Schools and clubs keep asking us for a four-wheel robot car chassis that students can build themselves and then fit with their own controller, driver and sensors. I want to sell about 20,000 kits a year, at a factory cost near 8 dollars without cells. We're a small-parts moulder. Our presses take nothing over about 120 mm across, and bench labour is short, so whatever we pre-assemble must go together without fitting or adjusting. The students finish the car with one screwdriver and one small spanner.

It runs indoors on smooth floors, carries 0.5 kg on top and has to turn on the spot. Power is 6 V from four AA cells, each up to 14.5 mm across and 50.5 long. At 6 V each wheel should do about 200 rpm unloaded and give 0.078 N m for short pushes. Keep it within 290 x 180 x 80 mm and under 550 g without cells, with nothing but the wheels lower than 10 mm, because cables lie about on classroom floors. Leave at least 100 x 80 mm of flat top for boards. Boards change every year, and I won't pay for a new tool each time their mounting holes move. Students should also be able to count each wheel's travel in steps of 12 mm or less, with a light sensor they add.

Schools already have TT gearmotors as spares. I want us to make our own drives, and they must swap with those: body 22.4 mm high, 18.8 thick and about 70 long, a shaft end on both sides 5.4 mm across with flats 3.5 apart and 8.5 long, and two M3 holes 17.5 mm apart, 20.5 behind the axle.

# The design

**Turning on the spot with 6 V**

The car will weigh about 0.45 kg, the cells 0.1 kg and the payload 0.5 kg. That is 10.3 N, or 2.6 N on each wheel if it is spread evenly. Rolling straight takes little: with a rolling coefficient of 0.05 and a wheel radius of 32.5 mm, 10.3 x 0.05 x 0.0325 / 4 = 0.004 N m a wheel.

Turning is the hard case. A steered axle needs links and pivots and still can't turn on the spot, so I fix all four wheels and drive one side against the other. The tyres then scrub sideways, and the torque grows with wheelbase over track. The TT body carries its motor at right angles to the axle, so the two drives on a side lie in line with their motors facing. A motor's shaft ends 53.7 mm behind its axle. Axles 56 mm from the middle leave 4.6 mm between the two shafts, which is close to the shortest wheelbase this arrangement allows: 112 mm. The track is 135 mm. With friction of 0.6, a turn takes 0.6 x 2.6 x 56 / 67.5 x 0.0325 = 0.042 N m a wheel.

**Height, and where the drives go**

One plate with the drives hung under it would hold the cells and 100 x 80 mm of boards, but leave little room for a separate driver and sensors, so I use two decks. With the drives hung under the lower deck, that deck's top face comes to about 47 mm. The upper deck and a 15 mm cell holder then leave only 15 mm between the decks inside the 80 mm limit. With the drives between the decks, the gap is 30 mm and the holder's top is at 69 mm. A 25 mm standoff would put the upper deck right on the tops of the motor tabs, so 30 mm it is.

Each drive is clamped between two flat tabs. Their heads hook under the lower deck, and two M3 x 30 screws pass through tab, gearbox and tab. The lower nuts sit with a flat 0.15 mm above the deck, which stops them turning, so here the spanner is needed only for the upper ones. Apart from the wheels, the tab heads are the lowest points, at 13.4 mm. A 60 mm wheel would bring them to 10.9 mm, less than 1 mm above the limit, so the tyre is 65 mm.

The decks are 256 x 149 mm, too big for our presses, and their holes will change. Both facts point to laser cutting: a new pattern is then only a new file. I choose 3 mm acrylic. Decks of 2 mm aluminium would add about 0.1 kg, which takes the car to the mass limit or past it, and they would conduct under bare battery leads. Taken as a strip 50 mm wide, since the cut-outs take half the waist, over the 104 mm between posts, 5 N gives 130 N mm / 75 mm³ = 1.7 MPa. Cells, holder and deck make it 7 N and 2.4 MPa, or about 7 MPa at a hole's edge; acrylic bears about 10 under lasting load. One drawing serves both decks, with the upper one turned over. The tabs come from the same sheet.

**Forty-eight to one in a TT body**

I buy a size 130 brushed motor whole: 9,600 rpm free, with 3.6 mN m and 1 A at stall. 200 rpm asks for 48 to 1. A worm would turn the corner in one stage, but at about 40% efficiency it gives 3.6 x 48 x 0.4 = 69 mN m, short of 78. Gears at an estimated 65% give 0.11 N m at stall. So the motor pinion drives a crown gear, and three spur stages follow: 9:28, 11:33, 11:25 and 11:25, which is 48.2 to 1. A crown gear doesn't mind where the pinion sits along its own axis, so nobody has to shim it.

All gears after the motor pinion turn on two lines 11 mm apart. The second gear sits on the output axle, and its pinion is only 5.4 mm across at the root, so it can't pass over a 5.4 mm shaft. The axle is therefore three pieces: an output gear with one shaft end, a wheel stub with the other, and a steel pin between them. The pin's 3 mm round carries the second gear, and its 1.8 mm square ends carry the torque. The wheel's weight and scrub bend the axle by 2.6 x 19.6 + 1.5 x 32.5 = about 100 N mm at the gearbox face. If the pin's square took it all, that is about 140 MPa, with about 100 MPa of shear at stall. Together they make 220 MPa; hardened to 8.8, the bolt steel yields at 640. The model doesn't call for hardening yet, and fatigue at the square's shoulder has to be worked out. A cold-header can make the pin.

The last mesh sees 0.11 N m / 7.5 mm = 15 N. I estimate 34 MPa at the tooth roots at stall, still to be tested. Acetal and nylon gears alternate, so no two meshing gears are of the same plastic. The axle runs in plain greased bores in the ABS housing. The one on the wheel's side carries about 9 N on 5.4 x 2.95 mm, or 0.6 MPa, at 57 mm/s. Ball bearings would add cost; if the greased ABS fails a wear test, nylon bushes must go in.

**Parts that need no fitting**

Housing halves, gears, rims, encoder discs and straps are injection moulded, with draft on the long walls of housings and rims. Pressed seats have small crush ribs, which still grip when a bore comes out 0.1 mm large. A PP strap snaps over the gearbox neck and holds the motor, so there is no third screw. The rim is ABS, and its tyre bed needs two slides in the tool. The tyre is natural rubber, pressed round a loose core and stretched over the rim's lips.

The encoder disc has 20 slots: 65π / 20 = 10.2 mm a count. Sixteen would give 12.8 mm. The disc dips into a cross-shaped opening in the lower deck, with 1 mm free on each side.

**Wires and build order**

The cell holder is bought, and two countersunk screws hold it on the upper deck. Its leads end free there. Each motor has a red and a black wire, soldered to its tags and gripped under the strap. They run along the channel between the drives to the front cable opening. The motors of a side face each other, so their polarity is opposite. All four stalled draw 4 A; the student adds the switch and the driver. A slow 2 A fuse can't be left to the student, because bare leads that touch with the cells in get hot enough to burn. So the holder is bought with the fuse soldered into its red lead, under a sleeve about 30 mm from the holder's wall, which adds a little to the kit's cost. A blown fuse means a new holder, on the same two screws.

On the bench, the gears drop into the cover one after another, the stub is pressed on, and the base closes over them with two screws. Motor, strap and disc follow. The student passes the inner tabs up through the lower deck, sets in the drives, slides the outer tabs in from the side, and fits screws, standoffs, upper deck and wheels. To change a drive, its wheel is pulled off and the upper deck comes off with its six screws.

**Check against the brief**

- Size: met, 256 x 161 mm, and about 72 mm high over the loose battery leads.
- Mass without cells: met, 0.45 to 0.48 kg.
- Nothing but the wheels below 10 mm: met, 13.4 mm under the tab heads.
- Flat top: met, about 120 x 100 mm behind the holder, once the loose battery leads are laid aside.
- Payload 0.5 kg: met, with its centre between the axles.
- Turning on the spot: met on paper for seconds at a time. It takes 0.042 N m of the 0.11 at stall, and the motor bears only 0.025 N m for good; how soon it overheats must be measured.
- 200 rpm unloaded: not shown. 9,600 / 48.2 = 199 rpm leaves out the gears' drag; if the measured speed falls short, the ratio must change.
- 0.078 N m: met on paper, 0.11 N m at stall with 6 V at the motor, for seconds only. The gear efficiency and the sag of AA cells are to be tested. Where friction is only 0.6, the tyres slip first, at 0.6 x 2.6 x 0.0325 = 0.05 N m.
- Travel count: met, 10.2 mm.
- AA cells and TT interfaces: met, with 54.1 mm for cell and spring, a body of 22.4 x 18.8 x 70 mm, and shaft ends and holes as asked; a round boss and the strap's hooks stand up to 2 mm proud of the 18.8 mm body, clear of the tabs.
- New board patterns without a tool: met.
- Presses: met, the largest moulding is the 65 mm tyre.
- One screwdriver and one spanner: met.
- Pre-assembly without fitting: to be tested on the first mouldings.
- 8 dollars at 20,000 a year: not costed; quotes are needed before release. One deck drawing, four drives of the same parts, plain bearings and a common motor serve it.

Weak spots still open: the tabs have 0.3 mm of play in their slots, so wheels can lean and toe a little; if the car pulls to one side, the slots must be cut tighter. The TT hole pattern leaves only 0.8 mm of housing beside the mounting screws; if it cracks when they are tightened, it needs a tougher plastic. With all bearing play taken up, I estimate the crown mesh keeps a contact ratio of just 1.1, to be worked out with moulding tolerances.

design.py (build123d, millimetres) builds the pieces and their assembly, and ends with product, the parts list, where each made piece names the folder of its shop programs. Its other words: bodies: what moves as one, the first standing still; joins: how the copies of a body hold; joints: a tree, each at 0 in the pose drawn; couples: gears, screws, belts and cables; rolls: how it runs on the floor; cables: drawn only; order: each copy with the way it comes from, and how far; show: about six seconds of the product at work; along: threaded on before the wire is fixed; carries: the load of its use; yearly: how many are made in a year; spec: the ratings, loads, sizes and flows of such a product; drives: what moves each axis; tools: tool points with their payload. Part 1 of 2:

FILE: design.py
"""Four-wheel skid-steer robot car chassis: two acrylic decks, four gearmotors, four wheels and a cell holder."""
import math
from collections import namedtuple

from build123d import *


UP = (Align.CENTER, Align.CENTER, Align.MIN)
DOWN = (Align.CENTER, Align.CENTER, Align.MAX)
DRAFT, FINE_DRAFT = 1, 0.6  # degrees, on moulded walls; on ribs, bores and the gearbox
LEAD_IN = 0.3
PLAY, AXLE_PLAY, PIN_PLAY = 0.2, 0.15, 0.1  # on the diameter of moulded seats; of the axle's bearings; where a gear runs on a ground pin
SLIP = 0.1  # on the diameter of pegs and pilots that only locate
GRIP, PIN_GRIP = 0.02, 0.04  # interference on the plain faces of a press fit; on the output pin's round
CRUSH, CRUSH_R = 0.2, 0.2  # interference over its crush ribs, which still grip where the bore comes out 0.1 large, and their radius

# Chassis
SHEET = 3
DECK_GAP = 30
DECK_L = 256
DECK_W = 149
WAIST_W = 100
WING_L = 36
BUMPER_X = 92.5  # where the half-elliptic ends begin
DECK_CORNER_R = 0.8  # blunts the outer corners, and keeps cracks from the inner ones
HOLE_D = 3.2  # M3 clearance
BIG_HOLE_D = 4
AXLE_X = 56
GEARBOX_Y = 38.5
WHEEL_Y = 67.5
CORNER_POST = (104, 64.5)
WING_POST = (0, 57)
PORT_X, PORT_D = 97.5, 20  # cable openings
WINDOW_X, WINDOW_Y, WINDOW_PITCH, WINDOWS, WINDOW = 91.5, 17, 7, 4, (8, 4)
SLOT_W = 3
END_SLOT_X, END_SLOT_L = 115, 67
SLANT_SLOT_AT, SLANT_SLOT_L, SLANT_SLOT_ANGLE = (105, 53.3), 33, 122
CROSS_X, CROSS_ALONG, CROSS_ACROSS = 56.7, (20.5, 5), (6.5, 16.5)  # for a disc and its light barrier
WING_WINDOW_AT, WING_WINDOW = (0, 51.7), (12, 4)
MID_WINDOW_AT, MID_WINDOW = (3.7, 26), (7.5, 4)
TAB_PLAY = 0.3
HOLDER_POST = (63.5, 27.6)
HOLES_FOURFOLD = [CORNER_POST, WING_POST, HOLDER_POST, (63.5, 16.6), (110.3, 56.5), (121.5, 5), (99, 50), (5, 69.5)]
HOLES_PAIRED = [(-83, 44.4), (-14.5, 44.2), (10, 13.4), (29.3, 15), (29.3, 22), (39, 40.5), (67, 11), (67, 47), (82.5, 41), (103.3, 47.7), (104, 11.2), (-10, 0), (-3, 0), (9.5, 0), (23.5, 0)]
HOLES_SINGLE = [(-81.7, 19.6), (-76.8, 16.7), (-67.7, 39.5), (-77, -32.4), (-68, -35), (-49.5, -32), (-34, 17.8), (-19.5, 16.7), (-20.4, 44.7), (-20, -31.2), (-20.8, -35.8), (39.7, -17.7), (82.5, 33)]
BIG_HOLE_FOURFOLD = (74, 22)
BIG_HOLE_SINGLE = (58, 3.2)

# Motor tab
TAB_W, TAB_H = 12, 28
TAB_HEAD_W, TAB_HEAD_H = 16, 4.5
TAB_R = 1.5
TAB_HOLE_D = 3.4  # ISO 273 medium, so that each tab can be set up against the deck

# Fasteners: ISO 7045, ISO 7046 and ISO 4032, all M3
M3 = 3
PAN_D, PAN_H = 5.6, 2.4
SUNK_D, SUNK_H = 5.6, 1.65  # the holder's screws
SHORT_SCREW, LONG_SCREW = 10, 30  # the short ones reach over two diameters into the nylon standoffs
NUT_AF, NUT_H = 5.5, 2.4
NUT_GAP = 0.15  # under the lower motor nuts; with the tab's hole it takes a sheet 0.3 too thick
STANDOFF_AF, STANDOFF_THREAD = 5.5, 8
TAPPING_D, TAPPING_L, TAPPING_HEAD_D, TAPPING_HEAD_H = 1.7, 14, 3.2, 1.4

# Gearbox, to the sizes of the TT gearmotor, whose hole pattern leaves a wall of 0.8 beside the mounting screws. x: from the axle to the nose; z: along the axle, toward the cover
BOX_H, BOX_T, BOX_WALL = 22.4, 18.8, 1.2
BOX_NOSE, BOX_BACK, BOX_R, BOX_EDGE_R = 11.3, -26, 4.5, 0.6
NECK_END, NECK_T = -37, 17.2
LUG_L, LUG_W, LUG_T, LUG_HOLE_D = 5, 5, 2.5, 2.8
MOUNT_X, MOUNT_PITCH, MOUNT_HOLE_D, MOUNT_BOSS_D = -20.5, 17.5, 3.1, 5.2
BOSS_D, BOSS_H = 4, 2
HOOK_X, HOOK_L, HOOK_TOP, HOOK_W, HOOK_H = -30, 4.5, 1.5, 4, 1.5
BOX_SCREW_AT, BOX_SCREW_SEAT = (-23.2, 5.7), 7.8
BOX_SCREW_BOSS_D, PILOT_D, PILOT_DEPTH = 4.4, 1.35, 7.5
PEGS, PEG_D, PEG_H, PEG_BOSS_D = [(8.4, 8.3), (-24.3, 9.3)], 1.4, 1.8, 3.2
LAND_Z, STUB_LAND_Z, LAND_D = 8, 6.15, 8  # thrust faces round the axle; the bearing on the wheel's side is the long one
IDLER_X, IDLER_D, IDLER_L, IDLER_BOSS_D, IDLER_RIBS = -11, 2, 18, 4.6, 3  # ISO 2338 pin, pressed into both halves
IDLER_SEAT, IDLER_SPARE = 2.2, 0.7  # the pin's length in the cover; room beyond it in the base, as ISO 2338 lets it be 0.5 longer
CROWN_SEAT_Z, CROWN_PLAY = 6, 0.02  # the top of the base's post; under the crown gear's hub
END_PLAY = 0.15  # at each thrust face

# Gear train, 9:28, 11:33, 11:25 and 11:25, which is 48.2 to 1, with each gear's levels along the axle
# With all bearing play taken up the centres open by 0.18, and the spur meshes keep a contact ratio of 1.2
Teeth = namedtuple("Teeth", "module count shift addendum dedendum")  # the last three in modules
MOTOR_PINION = Teeth(0.5, 9, 0.4, 0.9, 1.3)
FAST_PINION, FAST_WHEEL = Teeth(0.5, 11, 0.35, 1, 1.35), Teeth(0.5, 33, -0.35, 1.1, 1.25)
SLOW_PINION, SLOW_WHEEL = Teeth(0.6, 11, 0.35, 1, 1.35), Teeth(0.6, 25, 0, 1.1, 1.25)  # the last two stages, which bear a blocked wheel
PRESSURE_ANGLE, BACKLASH, ROOT_FILLET = 20, 0.04, 0.35  # the backlash comes off each tooth; the fillet is in modules
PINION_L = 5
CROWN_TEETH, CROWN_D, CROWN_RADII = 28, 16, (6.9, 7.4, 7.9)  # inner end, middle and outer end of the face teeth
CROWN_BACK, CROWN_ROOT, CROWN_TIP, CROWN_PINION_TOP, CROWN_TOP = -4.5, -3.05, -1.9, 1.2, 1.9
SECOND_WHEEL, SECOND_TOP = (-0.8, 0.8), 5.1  # the wheel's flat side takes the gate, outside the stub's hub and well over the face teeth
THIRD_WHEEL, THIRD_HUB_D = (3.3, 4.8), 7  # the hub's end takes the gate, outside the crown gear's collar
AXLE_HUB_D, IDLER_HUB_D = 5.2, 4.4  # of the stub and the crown gear
STUB_LEAD_IN = 1.5  # so long that the pin's square has entered before its round grips
FLANGE_D, FLANGE_T = 7, 1
PIN_D, PIN_ROUND_L, PIN_L, PIN_EDGE = 3, 16, 30, 0.15  # output pin: its round carries the second gear and the wheel's bending
SQUARE, SQUARE_CORNERS = 1.8, 2.3  # its square ends carry the torque from the output gear to the stub
PIN_TIP_D, PIN_TIP_L = 1.4, 0.6  # their lead-in
SOCKET_SPARE = 0.3  # beyond the pin's tips, so that its shoulders are the stops
SHAFT_D, SHAFT_FLATS, SHAFT_L, SHAFT_HOLE_D = 5.4, 3.5, 8.5, 1.5

# Motor, size 130. z: along its shaft, from the can's front
MOTOR_D, MOTOR_FLATS, CAN_L, CAP_L, CAP_R, CAN_BLEND = 20, 15, 20, 5, 2.5, 3
STAKE_W, STAKE_SLIT = 3, (0.5, 2)
MOTOR_SHAFT_D, MOTOR_SHAFT_OUT, MOTOR_SHAFT_BACK = 2, 9, 27.7
MOTOR_BOSS_D, MOTOR_BOSS_H, CAP_BOSS_D, CAP_BOSS_H = 6.1, 1.6, 9.8, 2.2
TAG_Z, TAG_W, TAG_T, TAG_EYE_X, TAG_EYE = -21.5, 2.4, 0.3, 7.2, (1.7, 1.1)
CARRIER_W, CARRIER_L, CARRIER_FROM, CARRIER_TO = 8, 3, 5.7, 8  # the pale block that holds both brushes
CAN_WALL, CAP_WALL, BUSH_D, BUSH_L, BUSH_PLAY = 0.6, 1.2, 5, 1.8, 0.04
MAGNET_BORE, MAGNET_W, MAGNET_Z, MAGNET_L = 13.2, 11, -3, 13
ROTOR_D, ROTOR_Z, ROTOR_L, POLE_W, SHOE_T, SHOE_GAP, ROTOR_HUB_D = 12.6, -5, 9, 1.8, 0.9, 1.8, 4
COIL_FROM, COIL_TO, COIL_T = 2.1, 4.7, 1.5
COMMUTATOR_D, COMMUTATOR_L, BRUSH_T, BRUSH_W, BRUSH_TAIL = 3.6, 5, 0.2, 1.6, 2

# Motor strap
STRAP_T, STRAP_W, STRAP_END_W, STRAP_RING_D = 0.8, 10, 12.4, 15
STRAP_TIP_X, STRAP_STEP_X, STRAP_STEP_L, STRAP_WINDOW, STRAP_BEND_R = -27, -39.5, 1.5, (5.4, 5.2), 1.5
STRAP_PULL = 0.3  # made so much too short, it holds the motor on its seat

# Encoder disc
DISC_D, DISC_T = 25, 3
DISC_SLOTS, DISC_SLOT_R, DISC_SLOT_L, DISC_SLOT_W = 20, 9.1, 4, 1.3

# Rim. z: outward from the wheel's middle plane
WHEEL_W = 26
LIP_R, LIP_T, SEAT_R, SEAT_Z = 25.5, 1.2, 24.3, 9
MOUTH_R, LEDGE_R, LEDGE_Z, BARREL_WALL = 23, 21.3, 10.8, 1.4
SPOKES, SPOKE_BACK, SPOKE_FACE, SPOKE_TIP_FACE = 5, 7, 12.4, 11.4
SPOKE_ROOT_R, SPOKE_TIP_R, SPOKE_TIP_W, SPOKE_BLEND, SPOKE_DRAFT = 11, 22, 5, 2.5, 3
POCKET_FROM, POCKET_TO, POCKET_WIDTHS, POCKET_TOP = 9.4, 18.5, (9, 4), 10.1  # behind each spoke
RIB_T, RIB_BOTTOM = 1.2, 3.5
DISH_R, DISH_FLOOR_R, DISH_FLOOR, DISH_WALL = 7.9, 7, 7.5, 1.6
CAP_D, CAP_TOP = 9, 10.3
STUD_R, STUD_D, STUD_H = 5.1, 1.6, 1.3
DIMPLE_R, DIMPLE_D, DIMPLE_FLOOR = 14.5, 1.8, 11.5
HUB_D, HUB_END = 8.5, -18.3
HUB_CORE_D = 3.3
SPOKE_ANGLES = {"front right": 10, "front left": 0, "rear left": 0, "rear right": 54}

# Tyre
TYRE_D, CROWN_R, SHOULDER_R = 65, 48, 4
TYRE_WALL, BEAD_T, BEAD_Z, BEAD_STRETCH = 2, 1.8, 9.5, 0.5
TREAD_PITCHES, TREAD_DEPTH = 25, 0.8
CENTRE_GROOVE, SIDE_GROOVE = 2, 1.3
SEAM_W, SEAM_H = 0.5, 0.3
BLOCK_W, BLOCK_L, BLOCK_SLANT, ROW_STAGGER = 5.3, 5.7, 30, 2  # slant and stagger in degrees
SHOULDER_L, SHOULDER_END = 5.7, 11.8

# Cell holder for four IEC R6 (AA) cells
HOLDER_L, HOLDER_W, HOLDER_H, HOLDER_R = 58, 62, 15, 4
HOLDER_FLOOR, HOLDER_END_WALL, HOLDER_SIDE_WALL, HOLDER_EDGE_R = 1.8, 1.5, 1, 0.5
CELL_D, CELL_PITCH = 14.5, 15.3
EAR_H, EAR_LEAN, EAR_R, SIDE_H, SLIT_W = 12.5, 1, 1.5, 6.5, 2
FINGER_L, FINGER_SLANT, FINGER_R = 18, 10, 1.2
DIVIDER_H, DIVIDER_T, GUSSET_H, GUSSET_L, CRADLE_W, CRADLE_H = 6.2, 0.8, 11.5, 7, 5, 3
EYELET_D, EYELET_HEAD_D, EYELET_HEAD_H, EYELET_BORE, EYELET_RECESS_D, EYELET_RECESS = 3, 5.4, 0.6, 2, 7.4, 0.6
SPRING_WIRE, SPRING_R, SPRING_TIP_R, SPRING_L, SPRING_TURNS = 0.6, 4.7, 2.1, 10, 4  # the turns nest; the longest cell, 50.5, leaves it 3.6
LINK_T, LINK_W = 0.3, 0.8
LEAD_EXIT_Y, LEAD_EXIT_Z, LEAD_EXIT = -18.3, 3.6, (4, 2.2)
WALL_SLOTS = {1: [(13.5, 7, 1.6, 7.5), (-14.5, 4, 1.6, 3)], -1: [(0, 7, 1.6, 7.5)]}  # in the front and rear wall: place, height, width and length

# Wires
LEAD_D, WIRE_D, CORE_D = 1.6, 1.2, 0.6
FUSE_D, FUSE_AT = 4, 4  # over the fuse's sleeve; the point of the red lead, counted from the terminal as 0, where it begins
RED_LOOP = [(91.5, -8, 3.5), (91.5, -18, 3.5), (83.5, -23.5, 5), (64, -25.5, 8.5), (49, -24.5, 13), (31, -22, 16), (16.5, -25, 17), (8, -33, 12), (8, -45, 3.5), (8.5, -49, 1)]  # heights over the upper deck
BLACK_LOOP = [(93.5, -6, 3), (94.5, -18.5, 2), (89, -26.5, 3), (77, -32, 5), (61.5, -31, 8), (44, -28.5, 10), (29.5, -31, 10), (17, -37, 7), (6.5, -53.5, 1.5), (6, -55.5, 0.5)]
WIRE_LANES = {1: (14, 4.5, -25), -1: (16.5, 2, -37)}  # front and rear motor: lane out, lane back, bend
WIRE_CROSSINGS = {1: -43.5, -1: -39.5}  # upper and lower tag: where its wire passes under the strap, from the axle
WIRE_BEND, WIRE_SWING, WIRE_END_X = 4, 2, 84

# Heights and places that follow
AXLE_Z = TYRE_D / 2
LOWER_TOP = AXLE_Z - MOUNT_PITCH / 2 - NUT_AF / 2 - NUT_GAP  # the lower screws run freely into their plain nuts, whose flats the deck keeps from turning
LOWER_Z = LOWER_TOP - SHEET
UPPER_Z = LOWER_TOP + DECK_GAP
UPPER_TOP = UPPER_Z + SHEET
TAB_X = AXLE_X + MOUNT_X
TAB_HOLES = [AXLE_Z - LOWER_Z + side * MOUNT_PITCH / 2 for side in (-1, 1)]
SHAFT_END = BOX_T / 2 + SHAFT_L
DISC_Z = SHAFT_END - DISC_T
CROSS_AT = (CROSS_X, GEARBOX_Y - DISC_Z - DISC_T / 2)  # centred on the disc
THRUST_Z = LAND_Z - END_PLAY
STUB_THRUST_Z = STUB_LAND_Z - END_PLAY
IDLER_Z = LAND_Z + IDLER_SEAT - IDLER_L  # the pin bottoms in the cover
CROWN_BOTTOM = CROWN_PLAY - CROWN_SEAT_Z
THIRD_BOTTOM = CROWN_TOP + END_PLAY
SOCKET_END = PIN_L / 2 + SOCKET_SPARE
STRAP_BACK = BOX_BACK - CAN_L - CAP_L + STRAP_PULL
CELL_Z = HOLDER_FLOOR + CELL_D / 2
BAYS = [(k - 1.5) * CELL_PITCH for k in range(4)]
HOLDER_AT = (BIG_HOLE_SINGLE[0], HOLDER_POST[1] - BAYS[2], UPPER_TOP)
HOLDER_HOLES = [(offset * (HOLDER_POST[0] - HOLDER_AT[0]), y) for offset, y in zip((0, -1, 1, 0), BAYS)]  # two of them meet holes of the deck
HOLDER_INSIDE = HOLDER_L / 2 - HOLDER_END_WALL
SPRING_SEATS = [(-1, BAYS[0]), (1, BAYS[1]), (-1, BAYS[2]), (1, BAYS[3])]  # end wall and bay
EYELET_SEATS = [(-end, y) for end, y in SPRING_SEATS] + [SPRING_SEATS[1]]
RECESS_SEATS = EYELET_SEATS + [(end, y) for end, y in SPRING_SEATS if end < 0]  # the rear wall has one behind each bay
LEAD_Y = {"red": LEAD_EXIT_Y - 0.9, "black": LEAD_EXIT_Y + 0.9}
HOLDER_LINKS = {-1: [(BAYS[0], BAYS[3], HOLDER_FLOOR + LINK_W / 2), (BAYS[1], BAYS[2], LEAD_EXIT_Z)],
                1: [(BAYS[0], LEAD_Y["red"], LEAD_EXIT_Z), (LEAD_Y["black"], BAYS[1], LEAD_EXIT_Z), (BAYS[2], BAYS[3], LEAD_EXIT_Z)]}  # from, to and height
CORNERS = {"front right": (1, -1), "front left": (1, 1), "rear left": (-1, 1), "rear right": (-1, -1)}


def paired(*points):
    return sorted({(x, side * y) for x, y in points for side in (-1, 1)})


def fourfold(*points):
    return sorted({(end * x, y) for x, y in paired(*points) for end in (-1, 1)})


def polar(radius, degrees):
    return radius * math.cos(math.radians(degrees)), radius * math.sin(math.radians(degrees))


def rise(length, degrees=DRAFT):
    return length * math.tan(math.radians(degrees))


def two_flats(diameter, flats):
    with BuildSketch(mode=Mode.PRIVATE) as outline:
        Circle(diameter / 2)
        Rectangle(2 * diameter, flats, mode=Mode.INTERSECT)
    return outline.sketch


def rib_centre(shaft):
    """How far from the middle of a shaft of this size a crush rib has its centre."""
    return (shaft - CRUSH) / 2 + CRUSH_R


def shaft_seat(depth):
    """The room for the TT gearmotor's two-flat shaft end, from z = 0 up: snug, with a crush rib on each round and a lead-in."""
    with BuildPart(mode=Mode.PRIVATE) as seat:
        with BuildSketch():
            add(two_flats(SHAFT_D - GRIP, SHAFT_FLATS - GRIP))
            with PolarLocations(rib_centre(SHAFT_D), 2):
                Circle(CRUSH_R, mode=Mode.SUBTRACT)
        extrude(amount=depth)
        for z, grow in ((0, 2 * LEAD_IN), (2 * LEAD_IN, -2 * CRUSH)):
            with BuildSketch(Plane.XY.offset(z)):
                add(two_flats(SHAFT_D + grow, SHAFT_FLATS + grow))
        loft(ruled=True)
    return seat.part


# ---------------------------------------------------------------- chassis

def make_deck():
    with BuildPart() as deck:
        with BuildSketch() as plate:
            with Locations((BUMPER_X, 0), (-BUMPER_X, 0)):
                Ellipse(DECK_L / 2 - BUMPER_X, DECK_W / 2)
            Rectangle(2 * BUMPER_X, 2 * DECK_W, mode=Mode.SUBTRACT)  # wheel openings
            Rectangle(2 * BUMPER_X, WAIST_W)
            Rectangle(WING_L, DECK_W)
            fillet(plate.vertices().filter_by(lambda v: abs(v.Y) > WAIST_W / 4), DECK_CORNER_R)
            with Locations(*fourfold(*[(TAB_X, GEARBOX_Y + side * (BOX_T + SHEET) / 2) for side in (-1, 1)])):
                Rectangle(TAB_W + TAB_PLAY, SHEET + TAB_PLAY, mode=Mode.SUBTRACT)  # slots and edge notches for the tabs
            with Locations(*fourfold(CROSS_AT)):
                Rectangle(*CROSS_ALONG, mode=Mode.SUBTRACT)
                Rectangle(*CROSS_ACROSS, mode=Mode.SUBTRACT)
            with Locations(*fourfold(*[(WINDOW_X, WINDOW_Y + k * WINDOW_PITCH) for k in range(WINDOWS)])):
                Rectangle(*WINDOW, mode=Mode.SUBTRACT)
            with Locations(*paired(WING_WINDOW_AT)):
                Rectangle(*WING_WINDOW, mode=Mode.SUBTRACT)
            with Locations(*paired(MID_WINDOW_AT)):
                Rectangle(*MID_WINDOW, mode=Mode.SUBTRACT)
            with Locations(*fourfold((END_SLOT_X, 0))):
                SlotOverall(END_SLOT_L, SLOT_W, rotation=90, mode=Mode.SUBTRACT)
            for x, y in fourfold(SLANT_SLOT_AT):
                with Locations((x, y)):
                    SlotOverall(SLANT_SLOT_L, SLOT_W, rotation=math.copysign(SLANT_SLOT_ANGLE, x * y), mode=Mode.SUBTRACT)
            with Locations(*fourfold((PORT_X, 0))):
                Circle(PORT_D / 2, mode=Mode.SUBTRACT)
            with Locations(*fourfold(*HOLES_FOURFOLD), *paired(*HOLES_PAIRED), *HOLES_SINGLE):
                Circle(HOLE_D / 2, mode=Mode.SUBTRACT)
            with Locations(*fourfold(BIG_HOLE_FOURFOLD), BIG_HOLE_SINGLE):
                Circle(BIG_HOLE_D / 2, mode=Mode.SUBTRACT)
        extrude(amount=SHEET)
    return deck.part


def make_motor_tab():
    with BuildPart() as tab:
        with BuildSketch() as outline:
            Rectangle(TAB_W, TAB_H, align=(Align.CENTER, Align.MIN))
            Rectangle(TAB_HEAD_W, TAB_HEAD_H, align=(Align.CENTER, Align.MAX))
            ends = outline.vertices().group_by(Axis.Y)
            fillet(ends[0] + ends[-1], TAB_R)
            with Locations(*[(0, y) for y in TAB_HOLES]):
                Circle(TAB_HOLE_D / 2, mode=Mode.SUBTRACT)
        extrude(amount=SHEET)
    return tab.part


# ---------------------------------------------------------------- wheel

def make_rim():
    side, seat_end = WHEEL_W / 2, WHEEL_W / 2 - LIP_T - 0.1
    with BuildPart() as rim:
        with BuildSketch(Plane.XY.offset(SPOKE_BACK)) as star:
            corners = []
            for k in range(SPOKES):
                spread = math.degrees(math.asin(SPOKE_TIP_W / 2 / SPOKE_TIP_R))
                angle = k * 360 / SPOKES
                corners += [polar(SPOKE_TIP_R, angle - spread), polar(SPOKE_TIP_R, angle + spread), polar(SPOKE_ROOT_R, angle + 180 / SPOKES)]
            Polygon(*corners, align=None)
            fillet(star.vertices().sort_by_distance((0, 0, 0))[:SPOKES], SPOKE_BLEND)
        extrude(amount=side - SPOKE_BACK, taper=SPOKE_DRAFT)
        with BuildSketch(Plane.XZ):  # the spokes' face falls toward the ledge
            Polygon((0, SPOKE_FACE), (DISH_R + 1, SPOKE_FACE), (LEDGE_R - 0.8, SPOKE_TIP_FACE), (SPOKE_TIP_R + 1, LEDGE_Z - 1.6), (SPOKE_TIP_R + 1, side + 1), (0, side + 1), align=None)
        revolve(axis=Axis.Z, mode=Mode.SUBTRACT)
        with BuildSketch(Plane.XY.offset(SPOKE_BACK)):  # pockets behind the spokes
            with PolarLocations(0, SPOKES):
                wide, narrow = POCKET_WIDTHS
                Polygon((POCKET_FROM, -wide / 2), (POCKET_TO, -narrow / 2), (POCKET_TO, narrow / 2), (POCKET_FROM, wide / 2), align=None)
        extrude(amount=POCKET_TOP - SPOKE_BACK, taper=DRAFT, mode=Mode.SUBTRACT)
        with BuildSketch(Plane.XY.offset(POCKET_TOP)):  # ribs from hub to barrel
            with PolarLocations(0, SPOKES):
                with Locations((HUB_D / 2 - 1, 0)):
                    Rectangle(SPOKE_TIP_R - HUB_D / 2 + 1, RIB_T, align=(Align.MIN, Align.CENTER))
        extrude(amount=POCKET_TOP - RIB_BOTTOM, dir=(0, 0, -1), taper=FINE_DRAFT)
        with BuildSketch(Plane.XZ):  # barrel, with a bead seat and a lip on each side
            Polygon((LEDGE_R, SPOKE_BACK), (MOUTH_R, -SEAT_Z), (MOUTH_R + 0.3, -side), (LIP_R - 0.3, -side), (LIP_R, 0.3 - side), (LIP_R, LIP_T - side), (SEAT_R, -seat_end), (SEAT_R, -SEAT_Z),
                    (LEDGE_R + BARREL_WALL, SPOKE_BACK), (SEAT_R, SEAT_Z), (SEAT_R, seat_end), (LIP_R, side - LIP_T), (LIP_R, side - 0.3), (LIP_R - 0.3, side), (MOUTH_R + 0.4, side), (MOUTH_R, side - 0.4),
                    (MOUTH_R - 0.2, LEDGE_Z + 0.2), (LEDGE_R + 0.2, LEDGE_Z), align=None)
        revolve(axis=Axis.Z)
        with BuildSketch(Plane.XZ):  # hub, and the back of the dish
            floor = DISH_FLOOR - DISH_WALL
            Polygon((0, HUB_END), (HUB_D / 2, HUB_END), (HUB_D / 2 + rise(floor - HUB_END, FINE_DRAFT), floor), (DISH_R, floor), (DISH_R + 1, SPOKE_BACK), (0, SPOKE_BACK), align=None)
        revolve(axis=Axis.Z)
        with BuildSketch(Plane.XZ) as dish:  # dish round the centre cap
            Polygon((0, CAP_TOP), (CAP_D / 2 - 0.1, CAP_TOP), (CAP_D / 2, DISH_FLOOR), (DISH_FLOOR_R, DISH_FLOOR), (DISH_R - 0.4, SPOKE_FACE - 0.5), (DISH_R + 0.4, side), (0, side), align=None)
            fillet(dish.vertices().sort_by_distance((CAP_D / 2, CAP_TOP, 0))[0], 0.7)
        revolve(axis=Axis.Z, mode=Mode.SUBTRACT)
        with Locations((0, 0, DISH_FLOOR)):
            with PolarLocations(STUD_R, SPOKES, start_angle=180 / SPOKES):
                Cone(STUD_D / 2, STUD_D / 2 - 0.1, STUD_H, align=UP)
        with Locations((0, 0, DIMPLE_FLOOR)):
            with PolarLocations(DIMPLE_R, SPOKES):
                Cone(DIMPLE_D / 2 - 0.3, DIMPLE_D / 2 + 0.3, 1, align=UP, mode=Mode.SUBTRACT)
        shaft_end = GEARBOX_Y + SHAFT_END - WHEEL_Y
        with Locations((0, 0, HUB_END)):
            add(shaft_seat(shaft_end - HUB_END), mode=Mode.SUBTRACT)
        with Locations((0, 0, shaft_end)):  # cored up into the cap
            depth = CAP_TOP - DISH_WALL - shaft_end
            Cone(HUB_CORE_D / 2, HUB_CORE_D / 2 - rise(depth, FINE_DRAFT), depth, align=UP, mode=Mode.SUBTRACT)
    return rim.part


def tyre_section(radius, width, shoulder, bore):
    """Half a section, from the bore out to a crown of that radius."""
    edge = radius - CROWN_R + math.sqrt(CROWN_R ** 2 - width ** 2 / 4)
    with BuildSketch(mode=Mode.PRIVATE) as section:
        with BuildLine():
            ThreePointArc((edge, -width / 2), (radius, 0), (edge, width / 2))
            Polyline((edge, width / 2), (bore, width / 2), (bore, -width / 2), (edge, -width / 2))
        make_face()
        fillet(section.vertices().group_by(Axis.X)[-1], shoulder)
    return section.sketch


def tread_pitch():
    """The four blocks of one pitch, before they are trimmed to the crown: a slanted one and a shoulder block on each side."""
    inner, outer = CENTRE_GROOVE / 2, CENTRE_GROOVE / 2 + BLOCK_W
    lean = rise(BLOCK_W, BLOCK_SLANT) / 2
    with BuildPart(mode=Mode.PRIVATE) as blocks:
        for side in (-1, 1):
            with BuildSketch(Plane.YZ.rotated((0, 0, side * ROW_STAGGER / 2)).offset(LIP_R)):
                corners = [(lean - BLOCK_L / 2, side * inner), (lean + BLOCK_L / 2, side * inner), (BLOCK_L / 2 - lean, side * outer), (-BLOCK_L / 2 - lean, side * outer)]
                Polygon(*corners[::side], align=None)
            extrude(amount=TYRE_D / 2 - LIP_R + 1)
            with BuildSketch(Plane.YZ.rotated((0, 0, side * ROW_STAGGER / 2 + 90 / TREAD_PITCHES)).offset(LIP_R)):
                with Locations((0, side * (outer + SIDE_GROOVE + SHOULDER_END) / 2)):
                    Rectangle(SHOULDER_L, SHOULDER_END - outer - SIDE_GROOVE)
            extrude(amount=TYRE_D / 2 - LIP_R + 1)
    return blocks.part


def make_tyre():
    carcass_r = TYRE_D / 2 - TREAD_DEPTH
    blocks = tread_pitch()
    with BuildPart() as tyre:
        with PolarLocations(0, TREAD_PITCHES):
            add(blocks)
        with BuildSketch(Plane.XZ):  # the crown
            add(tyre_section(TYRE_D / 2, WHEEL_W, SHOULDER_R, SEAT_R))
        revolve(axis=Axis.Z, mode=Mode.INTERSECT)
        with BuildSketch(Plane.XZ):  # the carcass, whose beads are stretched on the rim's seats
            add(tyre_section(carcass_r, WHEEL_W, SHOULDER_R, SEAT_R - BEAD_STRETCH))
            with Locations((carcass_r, 0)):  # seam along the centre groove
                Rectangle(2 * SEAM_H, SEAM_W)
        revolve(axis=Axis.Z)
        with BuildSketch(Plane.XZ):  # hollow, open between the beads, with room for the rim's lips
            add(tyre_section(carcass_r - TYRE_WALL, WHEEL_W - 2 * TYRE_WALL, SHOULDER_R - TYRE_WALL, SEAT_R + BEAD_T))
            wall_z, heel = WHEEL_W / 2 - TYRE_WALL, SEAT_R + BEAD_T
            ramp = [(0, BEAD_Z), (heel - (wall_z - BEAD_Z), BEAD_Z), (heel, wall_z)]  # the beads ride off the mould's core on this slope
            Polygon(*[(r, -z) for r, z in ramp], *ramp[::-1], align=None)
            side, lip = WHEEL_W / 2, LIP_R - BEAD_STRETCH
            step = [(0, side - LIP_T - 0.1), (lip, side - LIP_T - 0.1), (lip, side - LEAD_IN), (LIP_R, side), (0, side)]
            Polygon(*step, align=None)
            Polygon(*[(r, -z) for r, z in step[::-1]], align=None)
        revolve(axis=Axis.Z, mode=Mode.SUBTRACT)
    return tyre.part


def make_encoder_disc():
    with BuildPart() as disc:
        with BuildSketch():
            Circle(DISC_D / 2)
            with PolarLocations(DISC_SLOT_R, DISC_SLOTS):
                SlotOverall(DISC_SLOT_L, DISC_SLOT_W, mode=Mode.SUBTRACT)
        extrude(amount=DISC_T)
        add(shaft_seat(DISC_T), mode=Mode.SUBTRACT)
    return disc.part


# ---------------------------------------------------------------- gearbox

def box_outline(inset):
    with BuildSketch(mode=Mode.PRIVATE) as outline:
        with Locations(((BOX_NOSE + BOX_BACK) / 2, 0)):
            Rectangle(BOX_NOSE - BOX_BACK - 2 * inset, BOX_H - 2 * inset)
        fillet(outline.vertices().group_by(Axis.X)[-1], BOX_R - inset)
    return outline.sketch


def gear_room(depth):
    """The room in a housing half, round the bosses in its corners."""
    with BuildPart(mode=Mode.PRIVATE) as room:
        with BuildSketch():
            add(box_outline(BOX_WALL))
        extrude(amount=depth, taper=FINE_DRAFT)
        fillet(room.faces().sort_by(Axis.Z)[-1].edges(), BOX_WALL / 3)
        for at, diameter in (((MOUNT_X, MOUNT_PITCH / 2), MOUNT_BOSS_D), (BOX_SCREW_AT, BOX_SCREW_BOSS_D), (PEGS[0], PEG_BOSS_D)):
            with Locations(*paired(at)):
                Cone(diameter / 2, diameter / 2 + rise(depth, FINE_DRAFT), depth, align=UP, mode=Mode.SUBTRACT)
        with BuildSketch(Plane((0, 0, depth), x_dir=(1, 0, 0), z_dir=(0, 0, -1))):  # a web ties mounting boss and screw boss into the corner
            web_to = (BOX_SCREW_AT[0] + MOUNT_X) / 2
            with Locations(*paired(((BOX_BACK + web_to) / 2, (BOX_H / 2 + BOX_SCREW_AT[1]) / 2))):
                Rectangle(web_to - BOX_BACK, BOX_H / 2 - BOX_SCREW_AT[1])
        extrude(amount=depth, taper=FINE_DRAFT, mode=Mode.SUBTRACT)
    return room.part


def idler_socket(depth):
    """The room for an end of the idler pin, from z = 0 up: snug, with crush ribs and a lead-in."""
    with BuildPart(mode=Mode.PRIVATE) as socket:
        with BuildSketch():
            Circle((IDLER_D - GRIP) / 2)
            with PolarLocations(rib_centre(IDLER_D), IDLER_RIBS):
                Circle(CRUSH_R, mode=Mode.SUBTRACT)
        extrude(amount=depth)
        Cone(IDLER_D / 2 + LEAD_IN, IDLER_D / 2 - CRUSH, LEAD_IN + CRUSH, align=UP)
    return socket.part


def housing_half(land_z):
    """What base and cover share, from the parting face up."""
    floor = BOX_T / 2 - BOX_WALL
    room = gear_room(floor)
    with BuildPart(mode=Mode.PRIVATE) as half:
        with BuildSketch():
            add(box_outline(0))
        extrude(amount=BOX_T / 2, taper=FINE_DRAFT)
        fillet(half.faces().sort_by(Axis.Z)[-1].edges(), BOX_EDGE_R)
        with BuildSketch(Plane((NECK_END, 0, 0), x_dir=(0, 1, 0), z_dir=(1, 0, -rise(1, FINE_DRAFT)))):  # neck
            with Locations((0, -0.2)):
                Circle(BOX_H / 2 - 0.05)
            Rectangle(BOX_H, NECK_T, mode=Mode.INTERSECT)
        extrude(amount=BOX_BACK - NECK_END + BOX_WALL, dir=(1, 0, 0))
        split(bisect_by=Plane.XY)
        with BuildSketch(Plane((BOX_BACK + rise(MOTOR_FLATS / 2, FINE_DRAFT), 0, 0), x_dir=(0, 1, 0), z_dir=(1, 0, rise(1, FINE_DRAFT)))):  # seat of the 130 motor
            add(two_flats(MOTOR_D + PLAY, MOTOR_FLATS + PLAY))
        extrude(amount=2 * (BOX_BACK - NECK_END), dir=(-1, 0, 0), mode=Mode.SUBTRACT)
        for x, grow in ((NECK_END, PLAY + 2 * LEAD_IN), (NECK_END + 3 * LEAD_IN, 0)):  # its lead-in
            with BuildSketch(Plane.YZ.offset(x)):
                add(two_flats(MOTOR_D + grow, MOTOR_FLATS + grow))
        loft(ruled=True, mode=Mode.SUBTRACT)
        add(room, mode=Mode.SUBTRACT)
        with BuildSketch(Plane.YZ.offset(BOX_BACK)):  # centres the motor's boss
            Circle((MOTOR_BOSS_D + SLIP) / 2)
        extrude(amount=2 * BOX_WALL, mode=Mode.SUBTRACT)
        with BuildSketch():  # nose lug
            with Locations((BOX_NOSE + (LUG_L - BOX_WALL / 2) / 2, 0)):
                RectangleRounded(LUG_L + BOX_WALL / 2, LUG_W, 0.5)
            with Locations((BOX_NOSE + LUG_L / 2, 0)):
                Circle(LUG_HOLE_D / 2, mode=Mode.SUBTRACT)
        extrude(amount=LUG_T / 2)
        with BuildSketch(Plane.XZ):  # hook for the strap, ramped toward the motor
            Polygon((HOOK_X - HOOK_L, NECK_T / 2 - 0.2), (HOOK_X, NECK_T / 2 - 0.2), (HOOK_X, NECK_T / 2 + HOOK_H), (HOOK_X - HOOK_TOP, NECK_T / 2 + HOOK_H), align=None)
        extrude(amount=HOOK_W / 2, both=True)
        with Locations((0, 0, land_z)):  # the axle's plain bearing, greased
            Cone(LAND_D / 2, LAND_D / 2 + rise(floor - land_z), floor - land_z, align=UP)
            Cylinder((SHAFT_D + AXLE_PLAY) / 2, BOX_T / 2, align=UP, mode=Mode.SUBTRACT)
            Cone((SHAFT_D + AXLE_PLAY) / 2 + LEAD_IN, (SHAFT_D + AXLE_PLAY) / 2, LEAD_IN, align=UP, mode=Mode.SUBTRACT)
        with Locations(*paired((MOUNT_X, MOUNT_PITCH / 2))):
            Cone(MOUNT_HOLE_D / 2 + rise(BOX_T / 2, FINE_DRAFT), MOUNT_HOLE_D / 2, BOX_T / 2, align=UP, mode=Mode.SUBTRACT)
    return half.part


def make_gearbox_base():
    """Drawn from the parting face up; it lies turned over under the cover."""
    floor = BOX_T / 2 - BOX_WALL
    with BuildPart() as base:
        add(housing_half(STUB_LAND_Z))
        with Locations((IDLER_X, 0, CROWN_SEAT_Z)):  # post that holds the idler pin and takes the crown gear's thrust, greased
            Cone(IDLER_BOSS_D / 2, IDLER_BOSS_D / 2 + rise(floor - CROWN_SEAT_Z), floor - CROWN_SEAT_Z, align=UP)
            add(idler_socket(IDLER_SPARE - IDLER_Z - CROWN_SEAT_Z), mode=Mode.SUBTRACT)
        with Locations(*paired(*PEGS)):
            Cone(PEG_D / 2 - 0.1, PEG_D / 2, PEG_H, align=DOWN)
        with Locations(*paired(BOX_SCREW_AT)):
            Cone(PILOT_D / 2 + rise(PILOT_DEPTH / 2, FINE_DRAFT), PILOT_D / 2 - rise(PILOT_DEPTH / 2, FINE_DRAFT), PILOT_DEPTH, align=UP, mode=Mode.SUBTRACT)
    return base.part


def make_gearbox_cover():
    floor = BOX_T / 2 - BOX_WALL
    with BuildPart() as cover:
        add(housing_half(LAND_Z))
        with Locations((IDLER_X, 0, BOX_T / 2)):  # round boss, which holds the idler pin's socket
            Cylinder(BOSS_D / 2, BOSS_H, align=UP)
        fillet(cover.faces().sort_by(Axis.Z)[-1].edges(), 0.4)
        with Locations((IDLER_X, 0, LAND_Z)):
            Cylinder(IDLER_BOSS_D / 2, floor - LAND_Z, align=UP)
            add(idler_socket(IDLER_SEAT), mode=Mode.SUBTRACT)
        with Locations(*paired(*PEGS)):
            Cylinder((PEG_D + SLIP) / 2, PEG_H + 0.4, align=UP, mode=Mode.SUBTRACT)
        with Locations(*paired(BOX_SCREW_AT)):
            Cone((TAPPING_D + PLAY) / 2 + rise(BOX_SCREW_SEAT, FINE_DRAFT), (TAPPING_D + PLAY) / 2, BOX_SCREW_SEAT, align=UP, mode=Mode.SUBTRACT)
            with Locations((0, 0, BOX_SCREW_SEAT)):
                Cylinder((TAPPING_HEAD_D + PLAY) / 2, BOX_T / 2 - BOX_SCREW_SEAT, align=UP, mode=Mode.SUBTRACT)
    return cover.part


def strap_section(grow):
    """The inside of the strap's U, seen along the gearbox's height, made larger by grow."""
    with BuildSketch(mode=Mode.PRIVATE) as section:
        root, tip = [NECK_T / 2 + rise(x - NECK_END, FINE_DRAFT) + grow for x in (STRAP_BACK, STRAP_TIP_X)]
        Polygon((STRAP_BACK - grow, -root), (STRAP_TIP_X, -tip), (STRAP_TIP_X, tip), (STRAP_BACK - grow, root), align=None)
        fillet(section.vertices().group_by(Axis.X)[0], STRAP_BEND_R + grow)
    return section.sketch


def make_motor_strap():
    with BuildPart() as strap:
        with BuildSketch(Plane.XZ):
            add(strap_section(STRAP_T))
            add(strap_section(0), mode=Mode.SUBTRACT)
        extrude(amount=STRAP_END_W, both=True)
        with BuildSketch():  # the legs widen round their windows
            edge = [(STRAP_BACK - STRAP_T, STRAP_W / 2 - 0.15), (STRAP_STEP_X, STRAP_W / 2), (STRAP_STEP_X + STRAP_STEP_L, STRAP_END_W / 2 - 0.15), (STRAP_TIP_X, STRAP_END_W / 2)]
            Polygon(*[(x, -y) for x, y in edge], *edge[::-1], align=None)
        extrude(amount=BOX_T, both=True, mode=Mode.INTERSECT)
        with BuildSketch(Plane.YZ.offset(STRAP_BACK)):  # ring round the motor's rear boss
            add(two_flats(STRAP_RING_D, STRAP_RING_D - 1.5))
        extrude(amount=-STRAP_T)
        with BuildSketch(Plane.YZ.offset(STRAP_BACK)):
            Circle((CAP_BOSS_D + PLAY) / 2)
        extrude(amount=-STRAP_T, mode=Mode.SUBTRACT)
        with BuildSketch():
            with Locations((HOOK_X - STRAP_WINDOW[0] / 2, 0)):
                RectangleRounded(*STRAP_WINDOW, 0.5)
        extrude(amount=BOX_T, both=True, mode=Mode.SUBTRACT)
    return strap.part


# ---------------------------------------------------------------- gear train

def base_radius(teeth):
    return teeth.module * teeth.count / 2 * math.cos(math.radians(PRESSURE_ANGLE))


def tooth_half_angle(teeth, radius):
    """Half the angle, in degrees, that an involute tooth fills at this radius."""
    alpha, phi = math.radians(PRESSURE_ANGLE), math.acos(min(1, base_radius(teeth) / radius))
    thickness = teeth.module * (math.pi / 2 + 2 * teeth.shift * math.tan(alpha)) - BACKLASH
    return math.degrees(thickness / (teeth.module * teeth.count) + math.tan(alpha) - alpha - math.tan(phi) + phi)


def gear_outline(teeth):
    """Involute spur teeth, the first of them on +x."""
    tip_r = teeth.module * (teeth.count / 2 + teeth.shift + teeth.addendum)
    root_r = teeth.module * (teeth.count / 2 + teeth.shift - teeth.dedendum)
    foot_r, inside_r = max(root_r, base_radius(teeth)), root_r - teeth.module / 2
    flank = [(r, tooth_half_angle(teeth, r)) for r in (foot_r, (foot_r + tip_r) / 2, tip_r)]
    left, right = [[polar(r, side * angle) for r, angle in flank] for side in (1, -1)]
    with BuildSketch(mode=Mode.PRIVATE) as tooth:
        with BuildLine():
            ThreePointArc(*right)
            Line(right[-1], left[-1])
            ThreePointArc(*left[::-1])
            Polyline(left[0], polar(inside_r, flank[0][1]), polar(inside_r, -flank[0][1]), right[0])
        make_face()
    with BuildSketch(mode=Mode.PRIVATE) as outline:
        Circle(root_r)
        with PolarLocations(0, teeth.count):
            add(tooth.sketch)
        fillet([v for v in outline.vertices() if abs(math.hypot(v.X, v.Y) - root_r) < 0.01], ROOT_FILLET * teeth.module)
    return outline.sketch


def crown_tooth_section(radius):
    """At each radius a face tooth is the straight-sided rack that rolls on the motor pinion there"""
    rolling_r = radius * MOTOR_PINION.count / CROWN_TEETH
    phi = math.acos(base_radius(MOTOR_PINION) / rolling_r)
    half = rolling_r * math.radians(180 / MOTOR_PINION.count - tooth_half_angle(MOTOR_PINION, rolling_r)) - BACKLASH
    root, tip = [half - (z + rolling_r) * math.tan(phi) for z in (CROWN_ROOT, CROWN_TIP)]
    return [(-root, CROWN_ROOT), (root, CROWN_ROOT), (tip, CROWN_TIP), (-tip, CROWN_TIP)]


def running_bore(pin_d, bottom, top):
    """A gear's bore on its pin, with a lead-in at the top, which meets the pin first."""
    radius = (pin_d + PIN_PLAY) / 2
    with BuildPart(mode=Mode.PRIVATE) as bore:
        with Locations((0, 0, top)):
            Cylinder(radius, top - bottom, align=DOWN)
            Cone(radius, radius + LEAD_IN / 2, LEAD_IN, align=DOWN)
    return bore.part


def make_motor_pinion():
    with BuildPart() as pinion:
        with BuildSketch():
            add(gear_outline(MOTOR_PINION))
            Circle((MOTOR_SHAFT_D - GRIP) / 2, mode=Mode.SUBTRACT)  # pressed on the 130 motor's shaft, flush with its end
            with PolarLocations(rib_centre(MOTOR_SHAFT_D), MOTOR_PINION.count // 3):  # a crush rib under every third tooth
                Circle(CRUSH_R)
        extrude(amount=PINION_L)
    return pinion.part


def make_crown_gear():
    with BuildPart() as tooth:
        for radius in CROWN_RADII:
            with BuildSketch(Plane.YZ.offset(radius)):
                Polygon(*crown_tooth_section(radius), align=None)
        loft(ruled=True)
    with BuildPart() as gear:
        with Locations((0, 0, CROWN_BACK)):
            Cylinder(CROWN_D / 2, CROWN_ROOT - CROWN_BACK, align=UP)
            hub_l = CROWN_BACK - CROWN_BOTTOM  # the hub lengthens the bore, which keeps the face teeth from tipping out of mesh
            Cone(IDLER_HUB_D / 2 - rise(hub_l), IDLER_HUB_D / 2, hub_l, align=DOWN)
        with PolarLocations(0, CROWN_TEETH):
            add(tooth.part)
        with BuildSketch(Plane.XY.offset(CROWN_ROOT)):
            add(gear_outline(FAST_PINION))
        extrude(amount=CROWN_PINION_TOP - CROWN_ROOT)
        with Locations((0, 0, CROWN_PINION_TOP)):  # thrust collar against the third gear
            Cylinder(IDLER_HUB_D / 2, CROWN_TOP - CROWN_PINION_TOP, align=UP)
        add(running_bore(IDLER_D, CROWN_BOTTOM, CROWN_TOP), mode=Mode.SUBTRACT)
    return gear.part


def compound_teeth(wheel_teeth, wheel, top):
    with BuildPart(mode=Mode.PRIVATE) as gear:
        with BuildSketch(Plane.XY.offset(wheel[0])):
            add(gear_outline(wheel_teeth))
        extrude(amount=wheel[1] - wheel[0])
        with BuildSketch(Plane.XY.offset(wheel[1])):
            add(gear_outline(SLOW_PINION))
        extrude(amount=top - wheel[1])
    return gear.part


def make_second_gear():
    with BuildPart() as gear:
        add(compound_teeth(FAST_WHEEL, SECOND_WHEEL, SECOND_TOP))
        add(running_bore(PIN_D, SECOND_WHEEL[0], SECOND_TOP), mode=Mode.SUBTRACT)
    return gear.part


def make_third_gear():
    hub_l = THIRD_WHEEL[0] - THIRD_BOTTOM
    with BuildPart() as gear:
        add(compound_teeth(SLOW_WHEEL, THIRD_WHEEL, THRUST_Z))
        with Locations((0, 0, THIRD_BOTTOM)):  # hub, which spaces it from the crown gear
            Cone(THIRD_HUB_D / 2 - rise(hub_l), THIRD_HUB_D / 2, hub_l, align=UP)
        add(running_bore(IDLER_D, THIRD_BOTTOM, THRUST_Z), mode=Mode.SUBTRACT)
    return gear.part


def shaft_end(thrust_z):
    """Journal and the TT gearmotor's two-flat end."""
    with BuildPart(mode=Mode.PRIVATE) as shaft:
        with Locations((0, 0, thrust_z)):
            Cylinder(SHAFT_D / 2, BOX_T / 2 + LEAD_IN - thrust_z, align=UP)
        with BuildSketch(Plane.XY.offset(thrust_z)):
            add(two_flats(SHAFT_D, SHAFT_FLATS))
        extrude(amount=SHAFT_END - thrust_z)
        chamfer(shaft.faces().sort_by(Axis.Z)[-1].edges(), LEAD_IN)
    return shaft.part

def pin_socket(mouth, lead_in=LEAD_IN):
    """The room for an end of the output pin. The end enters before the round grips, and the pin's shoulder stops on the step between them."""
    step, radius = PIN_ROUND_L / 2, (PIN_D - PIN_GRIP) / 2
    with BuildPart(mode=Mode.PRIVATE) as socket:
        with BuildSketch(Plane.XY.offset(step)):
            Rectangle(SQUARE - GRIP, SQUARE - GRIP)
            Circle(SQUARE_CORNERS / 2, mode=Mode.INTERSECT)
            with PolarLocations(rib_centre(SQUARE), 2):  # crush ribs, on the sides where the wall is thick
                Circle(CRUSH_R, mode=Mode.SUBTRACT)
        extrude(amount=SOCKET_END - step)
        with BuildSketch(Plane.XZ):
            Polygon((0, mouth), (radius + LEAD_IN, mouth), (radius, mouth + lead_in), (radius, step - PIN_EDGE), (PIN_D / 2 - PIN_EDGE, step), (0, step), align=None)
        revolve(axis=Axis.Z)
        with Locations((0, 0, SOCKET_END)):  # the hole in the shaft's end
            Cylinder(SHAFT_HOLE_D / 2, SHAFT_END - SOCKET_END, align=UP)
    return socket.part


def make_output_gear():
    bottom = SECOND_TOP + END_PLAY
    with BuildPart() as gear:
        with BuildSketch(Plane.XY.offset(bottom)):
            add(gear_outline(SLOW_WHEEL))
        extrude(amount=THRUST_Z - bottom)
        add(shaft_end(THRUST_Z))
        add(pin_socket(bottom), mode=Mode.SUBTRACT)
    return gear.part


def make_wheel_stub():
    mouth = END_PLAY - SECOND_WHEEL[0]
    hub_l = STUB_THRUST_Z - FLANGE_T - mouth
    with BuildPart() as stub:
        with Locations((0, 0, STUB_THRUST_Z)):  # thrust flange
            Cylinder(FLANGE_D / 2, FLANGE_T, align=DOWN)
        with Locations((0, 0, mouth)):  # the hub reaches in to the second gear, so that the wheel bends a long socket
            Cone(AXLE_HUB_D / 2 - rise(hub_l), AXLE_HUB_D / 2, hub_l, align=UP)
        add(shaft_end(STUB_THRUST_Z))
        add(pin_socket(mouth, STUB_LEAD_IN), mode=Mode.SUBTRACT)
    return stub.part


def pin_profile(round_d):
    """The output pin's outline as radius and height, from tip to tip; both ends are alike."""
    step, tip = PIN_ROUND_L / 2, PIN_L / 2
    end = [(round_d / 2, step - PIN_EDGE), (round_d / 2 - PIN_EDGE, step), (SQUARE_CORNERS / 2, step), (SQUARE_CORNERS / 2, tip - PIN_TIP_L), (PIN_TIP_D / 2, tip), (0, tip)]
    return [(r, -z) for r, z in end[::-1]] + end


def make_output_pin():
    with BuildPart() as pin:
        with BuildSketch(Plane.XZ):
            Polygon(*pin_profile(PIN_D), align=None)
        revolve(axis=Axis.Z)
        for end in (-1, 1):
            with BuildSketch(Plane.XY.offset(end * PIN_ROUND_L / 2)):  # the square's flats
                Circle(PIN_D)
                Rectangle(SQUARE, SQUARE, mode=Mode.SUBTRACT)
            extrude(amount=end * PIN_L / 2, mode=Mode.SUBTRACT)
    return pin.part


def make_idler_pin():
    with BuildPart() as pin:
        Cylinder(IDLER_D / 2, IDLER_L, align=UP)
        chamfer(pin.edges().filter_by(GeomType.CIRCLE), 0.2)
    return pin.part


# ---------------------------------------------------------------- motor, bought whole

def can_outline(inset):
    with BuildSketch(mode=Mode.PRIVATE) as outline:
        add(two_flats(MOTOR_D - 2 * inset, MOTOR_FLATS - 2 * inset))
        fillet(outline.vertices().filter_by(lambda v: abs(v.Y) > 1), CAN_BLEND - inset)
    return outline.sketch


def make_motor_can():
    with BuildPart() as can:
        with BuildSketch():
            add(can_outline(0))
        extrude(amount=-CAN_L)
        fillet(can.faces().sort_by(Axis.Z)[-1].edges(), 0.9)
        Cylinder(MOTOR_BOSS_D / 2, MOTOR_BOSS_H, align=UP)
        with BuildSketch(Plane.XY.offset(-CAN_WALL)):
            add(can_outline(CAN_WALL))
        extrude(amount=-CAN_L, mode=Mode.SUBTRACT)
        with Locations((0, 0, -CAN_WALL)):
            Cylinder(BUSH_D / 2, BUSH_L, align=UP, mode=Mode.SUBTRACT)
        Cylinder(MOTOR_SHAFT_D / 2 + 0.3, MOTOR_BOSS_H, align=UP, mode=Mode.SUBTRACT)
        with Locations(*[(0, side * (STAKE_W - STAKE_SLIT[0]) / 2, -CAN_L) for side in (-1, 1)]):  # slits beside the two tabs that hold the cap
            Box(2 * MOTOR_D, *STAKE_SLIT, align=UP, mode=Mode.SUBTRACT)
    return can.part


def make_motor_bush():
    with BuildPart() as bush:
        with BuildSketch(Plane.XY.offset(-CAN_WALL)):
            Circle(BUSH_D / 2)
            Circle((MOTOR_SHAFT_D + BUSH_PLAY) / 2, mode=Mode.SUBTRACT)
        extrude(amount=BUSH_L)
    return bush.part


def make_motor_magnet():
    with BuildPart() as magnet:
        with BuildSketch(Plane.XY.offset(MAGNET_Z)):
            Circle(MOTOR_D / 2 - CAN_WALL)
            Circle(MAGNET_BORE / 2, mode=Mode.SUBTRACT)
            Rectangle(MOTOR_D, MAGNET_W, align=(Align.MIN, Align.CENTER), mode=Mode.INTERSECT)
        extrude(amount=-MAGNET_L)
    return magnet.part


def make_motor_cap():
    with BuildPart() as cap:
        with BuildSketch(Plane.XY.offset(-CAN_L)):
            add(can_outline(0))
        extrude(amount=-CAP_L)
        fillet(cap.faces().sort_by(Axis.Z)[0].edges(), CAP_R)
        with BuildSketch(Plane.XY.offset(-CAN_L)):  # spigot in the can
            add(can_outline(CAN_WALL))
        extrude(amount=1)
        with Locations((0, 0, -CAN_L - CAP_L)):
            Cylinder(CAP_BOSS_D / 2, CAP_BOSS_H, align=DOWN)
        fillet(cap.faces().sort_by(Axis.Z)[0].edges(), 0.5)
        with BuildSketch(Plane.XY.offset(CAP_WALL - CAN_L - CAP_L)):
            add(two_flats(MOTOR_D - 3 * CAP_WALL, MOTOR_FLATS - 3 * CAP_WALL))
        extrude(amount=CAP_L, mode=Mode.SUBTRACT)
        Cylinder((MOTOR_SHAFT_D + BUSH_PLAY) / 2, MOTOR_SHAFT_BACK, align=DOWN, mode=Mode.SUBTRACT)  # rear bearing
        with Locations((0, MOTOR_FLATS / 2, TAG_Z)):
            Box(CARRIER_W, MOTOR_FLATS / 2, CARRIER_L, mode=Mode.SUBTRACT)  # window for the brush carrier
        with Locations((MOTOR_D / 2, 0, -CAN_L), (-MOTOR_D / 2, 0, -CAN_L)):
            Box(2 * CAN_WALL, STAKE_W, CAP_L, align=DOWN, mode=Mode.SUBTRACT)  # notches where the can is staked
    return cap.part


def make_motor_brush():
    """A leaf on the commutator, whose tail lies on the cap as the solder tag."""
    with BuildPart() as brush:
        with Locations((COMMUTATOR_D / 2, -BRUSH_TAIL, 0)):
            Box(BRUSH_T, MOTOR_FLATS / 2 + BRUSH_TAIL, BRUSH_W, align=(Align.MIN, Align.MIN, Align.CENTER))
        with BuildSketch(Plane.XZ.offset(-MOTOR_FLATS / 2)):
            with Locations((COMMUTATOR_D / 2, 0)):
                Rectangle(TAG_EYE_X - COMMUTATOR_D / 2, TAG_W, align=(Align.MIN, Align.CENTER))
            with Locations((TAG_EYE_X, 0)):
                SlotOverall(TAG_W + TAG_EYE[0] - TAG_EYE[1], TAG_W)
                SlotOverall(*TAG_EYE, mode=Mode.SUBTRACT)
        extrude(amount=-TAG_T)
    return brush.part


def make_motor_brush_carrier():
    brush = make_motor_brush()
    with BuildPart() as carrier:
        with Locations((0, CARRIER_FROM, 0)):
            Box(CARRIER_W, CARRIER_TO - CARRIER_FROM, CARRIER_L, align=(Align.CENTER, Align.MIN, Align.CENTER))
        with Locations(*[Rot(Y=angle) for angle in (0, 180)]):
            add(brush, mode=Mode.SUBTRACT)
    return carrier.part


def make_motor_rotor():
    with BuildPart() as rotor:
        with Locations((0, 0, MOTOR_SHAFT_OUT)):
            Cylinder(MOTOR_SHAFT_D / 2, MOTOR_SHAFT_OUT + MOTOR_SHAFT_BACK, align=DOWN)
        chamfer(rotor.edges().filter_by(GeomType.CIRCLE), 0.2)
        with BuildSketch(Plane.XY.offset(ROTOR_Z)):  # three-pole stack
            Circle(ROTOR_D / 2)
            Circle(ROTOR_D / 2 - SHOE_T, mode=Mode.SUBTRACT)
            with PolarLocations(ROTOR_D / 2, 3, start_angle=60):
                Rectangle(4 * SHOE_T, SHOE_GAP, mode=Mode.SUBTRACT)
            with PolarLocations(0, 3):
                Rectangle((ROTOR_D - SHOE_T) / 2, POLE_W, align=(Align.MIN, Align.CENTER))
            Circle(ROTOR_HUB_D / 2)
        extrude(amount=-ROTOR_L)
        with Locations((0, 0, -CAN_WALL - END_PLAY)):  # thrust collar
            Cylinder(COMMUTATOR_D / 2, 1.5, align=DOWN)
        with Locations((0, 0, CAP_WALL + END_PLAY - CAN_L - CAP_L)):
            Cylinder(COMMUTATOR_D / 2, COMMUTATOR_L, align=UP)
    return rotor.part


def make_motor_coil():
    with BuildPart() as coil:
        with BuildSketch(Plane.YZ.offset(COIL_FROM)):
            with Locations((0, ROTOR_Z - ROTOR_L / 2)):
                RectangleRounded(POLE_W + 2 * COIL_T, ROTOR_L + 2 * COIL_T, COIL_T)
                Rectangle(POLE_W, ROTOR_L, mode=Mode.SUBTRACT)
        extrude(amount=COIL_TO - COIL_FROM)
    return coil.part


# ---------------------------------------------------------------- cell holder, bought whole

def make_holder_tray():
    inner = HOLDER_W / 2 - HOLDER_SIDE_WALL
    with BuildPart() as tray:
        with BuildSketch(Plane.YZ):  # floor and side walls, whose ears lean over the cells
            wall = [(HOLDER_W / 2, 0), (HOLDER_W / 2, CELL_Z + 1), (HOLDER_W / 2 - EAR_LEAN, EAR_H), (inner - EAR_LEAN + 0.2, EAR_H - 0.2), (inner, CELL_Z + 1), (inner, HOLDER_FLOOR + 2), (inner - 2, HOLDER_FLOOR)]
            Polygon(*wall, *[(-y, z) for y, z in wall[::-1]], align=None)
        extrude(amount=HOLDER_INSIDE, both=True)
        with BuildSketch(Plane.XZ) as ears:  # finger notch, and slits that free the ears
            slit, notch_top = HOLDER_INSIDE - SLIT_W, FINGER_L / 2 + rise(EAR_H - SIDE_H, FINGER_SLANT)
            edge = [(HOLDER_INSIDE, 0), (HOLDER_INSIDE, SIDE_H), (slit, SIDE_H), (slit, EAR_H + 0.1), (notch_top, EAR_H + 0.1), (FINGER_L / 2, SIDE_H)]
            Polygon(*edge, *[(-x, z) for x, z in edge[::-1]], align=None)
            fillet(ears.vertices().group_by(Axis.Y)[-1], EAR_R)
            fillet(ears.vertices().sort_by_distance((0, SIDE_H, 0))[:2], FINGER_R)
        extrude(amount=HOLDER_W, both=True, mode=Mode.INTERSECT)
        for k in (-1, 0, 1):  # dividers with gussets
            with BuildSketch(Plane.XZ.offset(k * CELL_PITCH)):
                top = [(HOLDER_INSIDE - LINK_T, 0), (HOLDER_INSIDE - LINK_T, CELL_Z - SPRING_R), (HOLDER_INSIDE, CELL_Z - SPRING_R), (HOLDER_INSIDE, GUSSET_H), (HOLDER_INSIDE - GUSSET_L, DIVIDER_H)]
                Polygon(*top, *[(-x, z) for x, z in top[::-1]], align=None)
            extrude(amount=DIVIDER_T / 2, both=True)
            with BuildSketch(Plane.YZ):  # their feet make each bay a trough
                with Locations((k * CELL_PITCH, HOLDER_FLOOR)):
                    Polygon((-CRADLE_W / 2, 0), (CRADLE_W / 2, 0), (DIVIDER_T / 2, CRADLE_H), (-DIVIDER_T / 2, CRADLE_H), align=None)
            extrude(amount=HOLDER_INSIDE - LINK_T, both=True)
        for end in (-1, 1):
            with BuildSketch(Plane.YZ.offset(end * HOLDER_INSIDE)) as end_wall:
                Rectangle(HOLDER_W, HOLDER_H, align=(Align.CENTER, Align.MIN))
                fillet(end_wall.vertices().group_by(Axis.Y)[-1], HOLDER_R)
                with Locations(*[(y, CELL_Z) for e, y in EYELET_SEATS if e == end]):
                    Circle(EYELET_D / 2, mode=Mode.SUBTRACT)
                if end > 0:
                    with Locations((LEAD_EXIT_Y, LEAD_EXIT_Z)):
                        SlotOverall(*LEAD_EXIT, mode=Mode.SUBTRACT)
                for y, z, width, length in WALL_SLOTS[end]:
                    with Locations((y, z)):
                        Rectangle(width, length, mode=Mode.SUBTRACT)
            extrude(amount=end * HOLDER_END_WALL)
        for outside in (tray.faces().sort_by(Axis.X)[k] for k in (0, -1)):
            fillet([e for e in outside.outer_wire().edges() if e.center().Z > 0.1], HOLDER_EDGE_R)
        with Locations(*[Location((end * HOLDER_L / 2, y, CELL_Z), (0, 90, 0)) for end, y in RECESS_SEATS]):
            Cylinder(EYELET_RECESS_D / 2, 2 * EYELET_RECESS, mode=Mode.SUBTRACT)
        with Locations(*[(x, y, HOLDER_FLOOR) for x, y in HOLDER_HOLES]):
            CounterSinkHole(HOLE_D / 2, SUNK_D / 2 + 0.35, counter_sink_angle=90)
    return tray.part
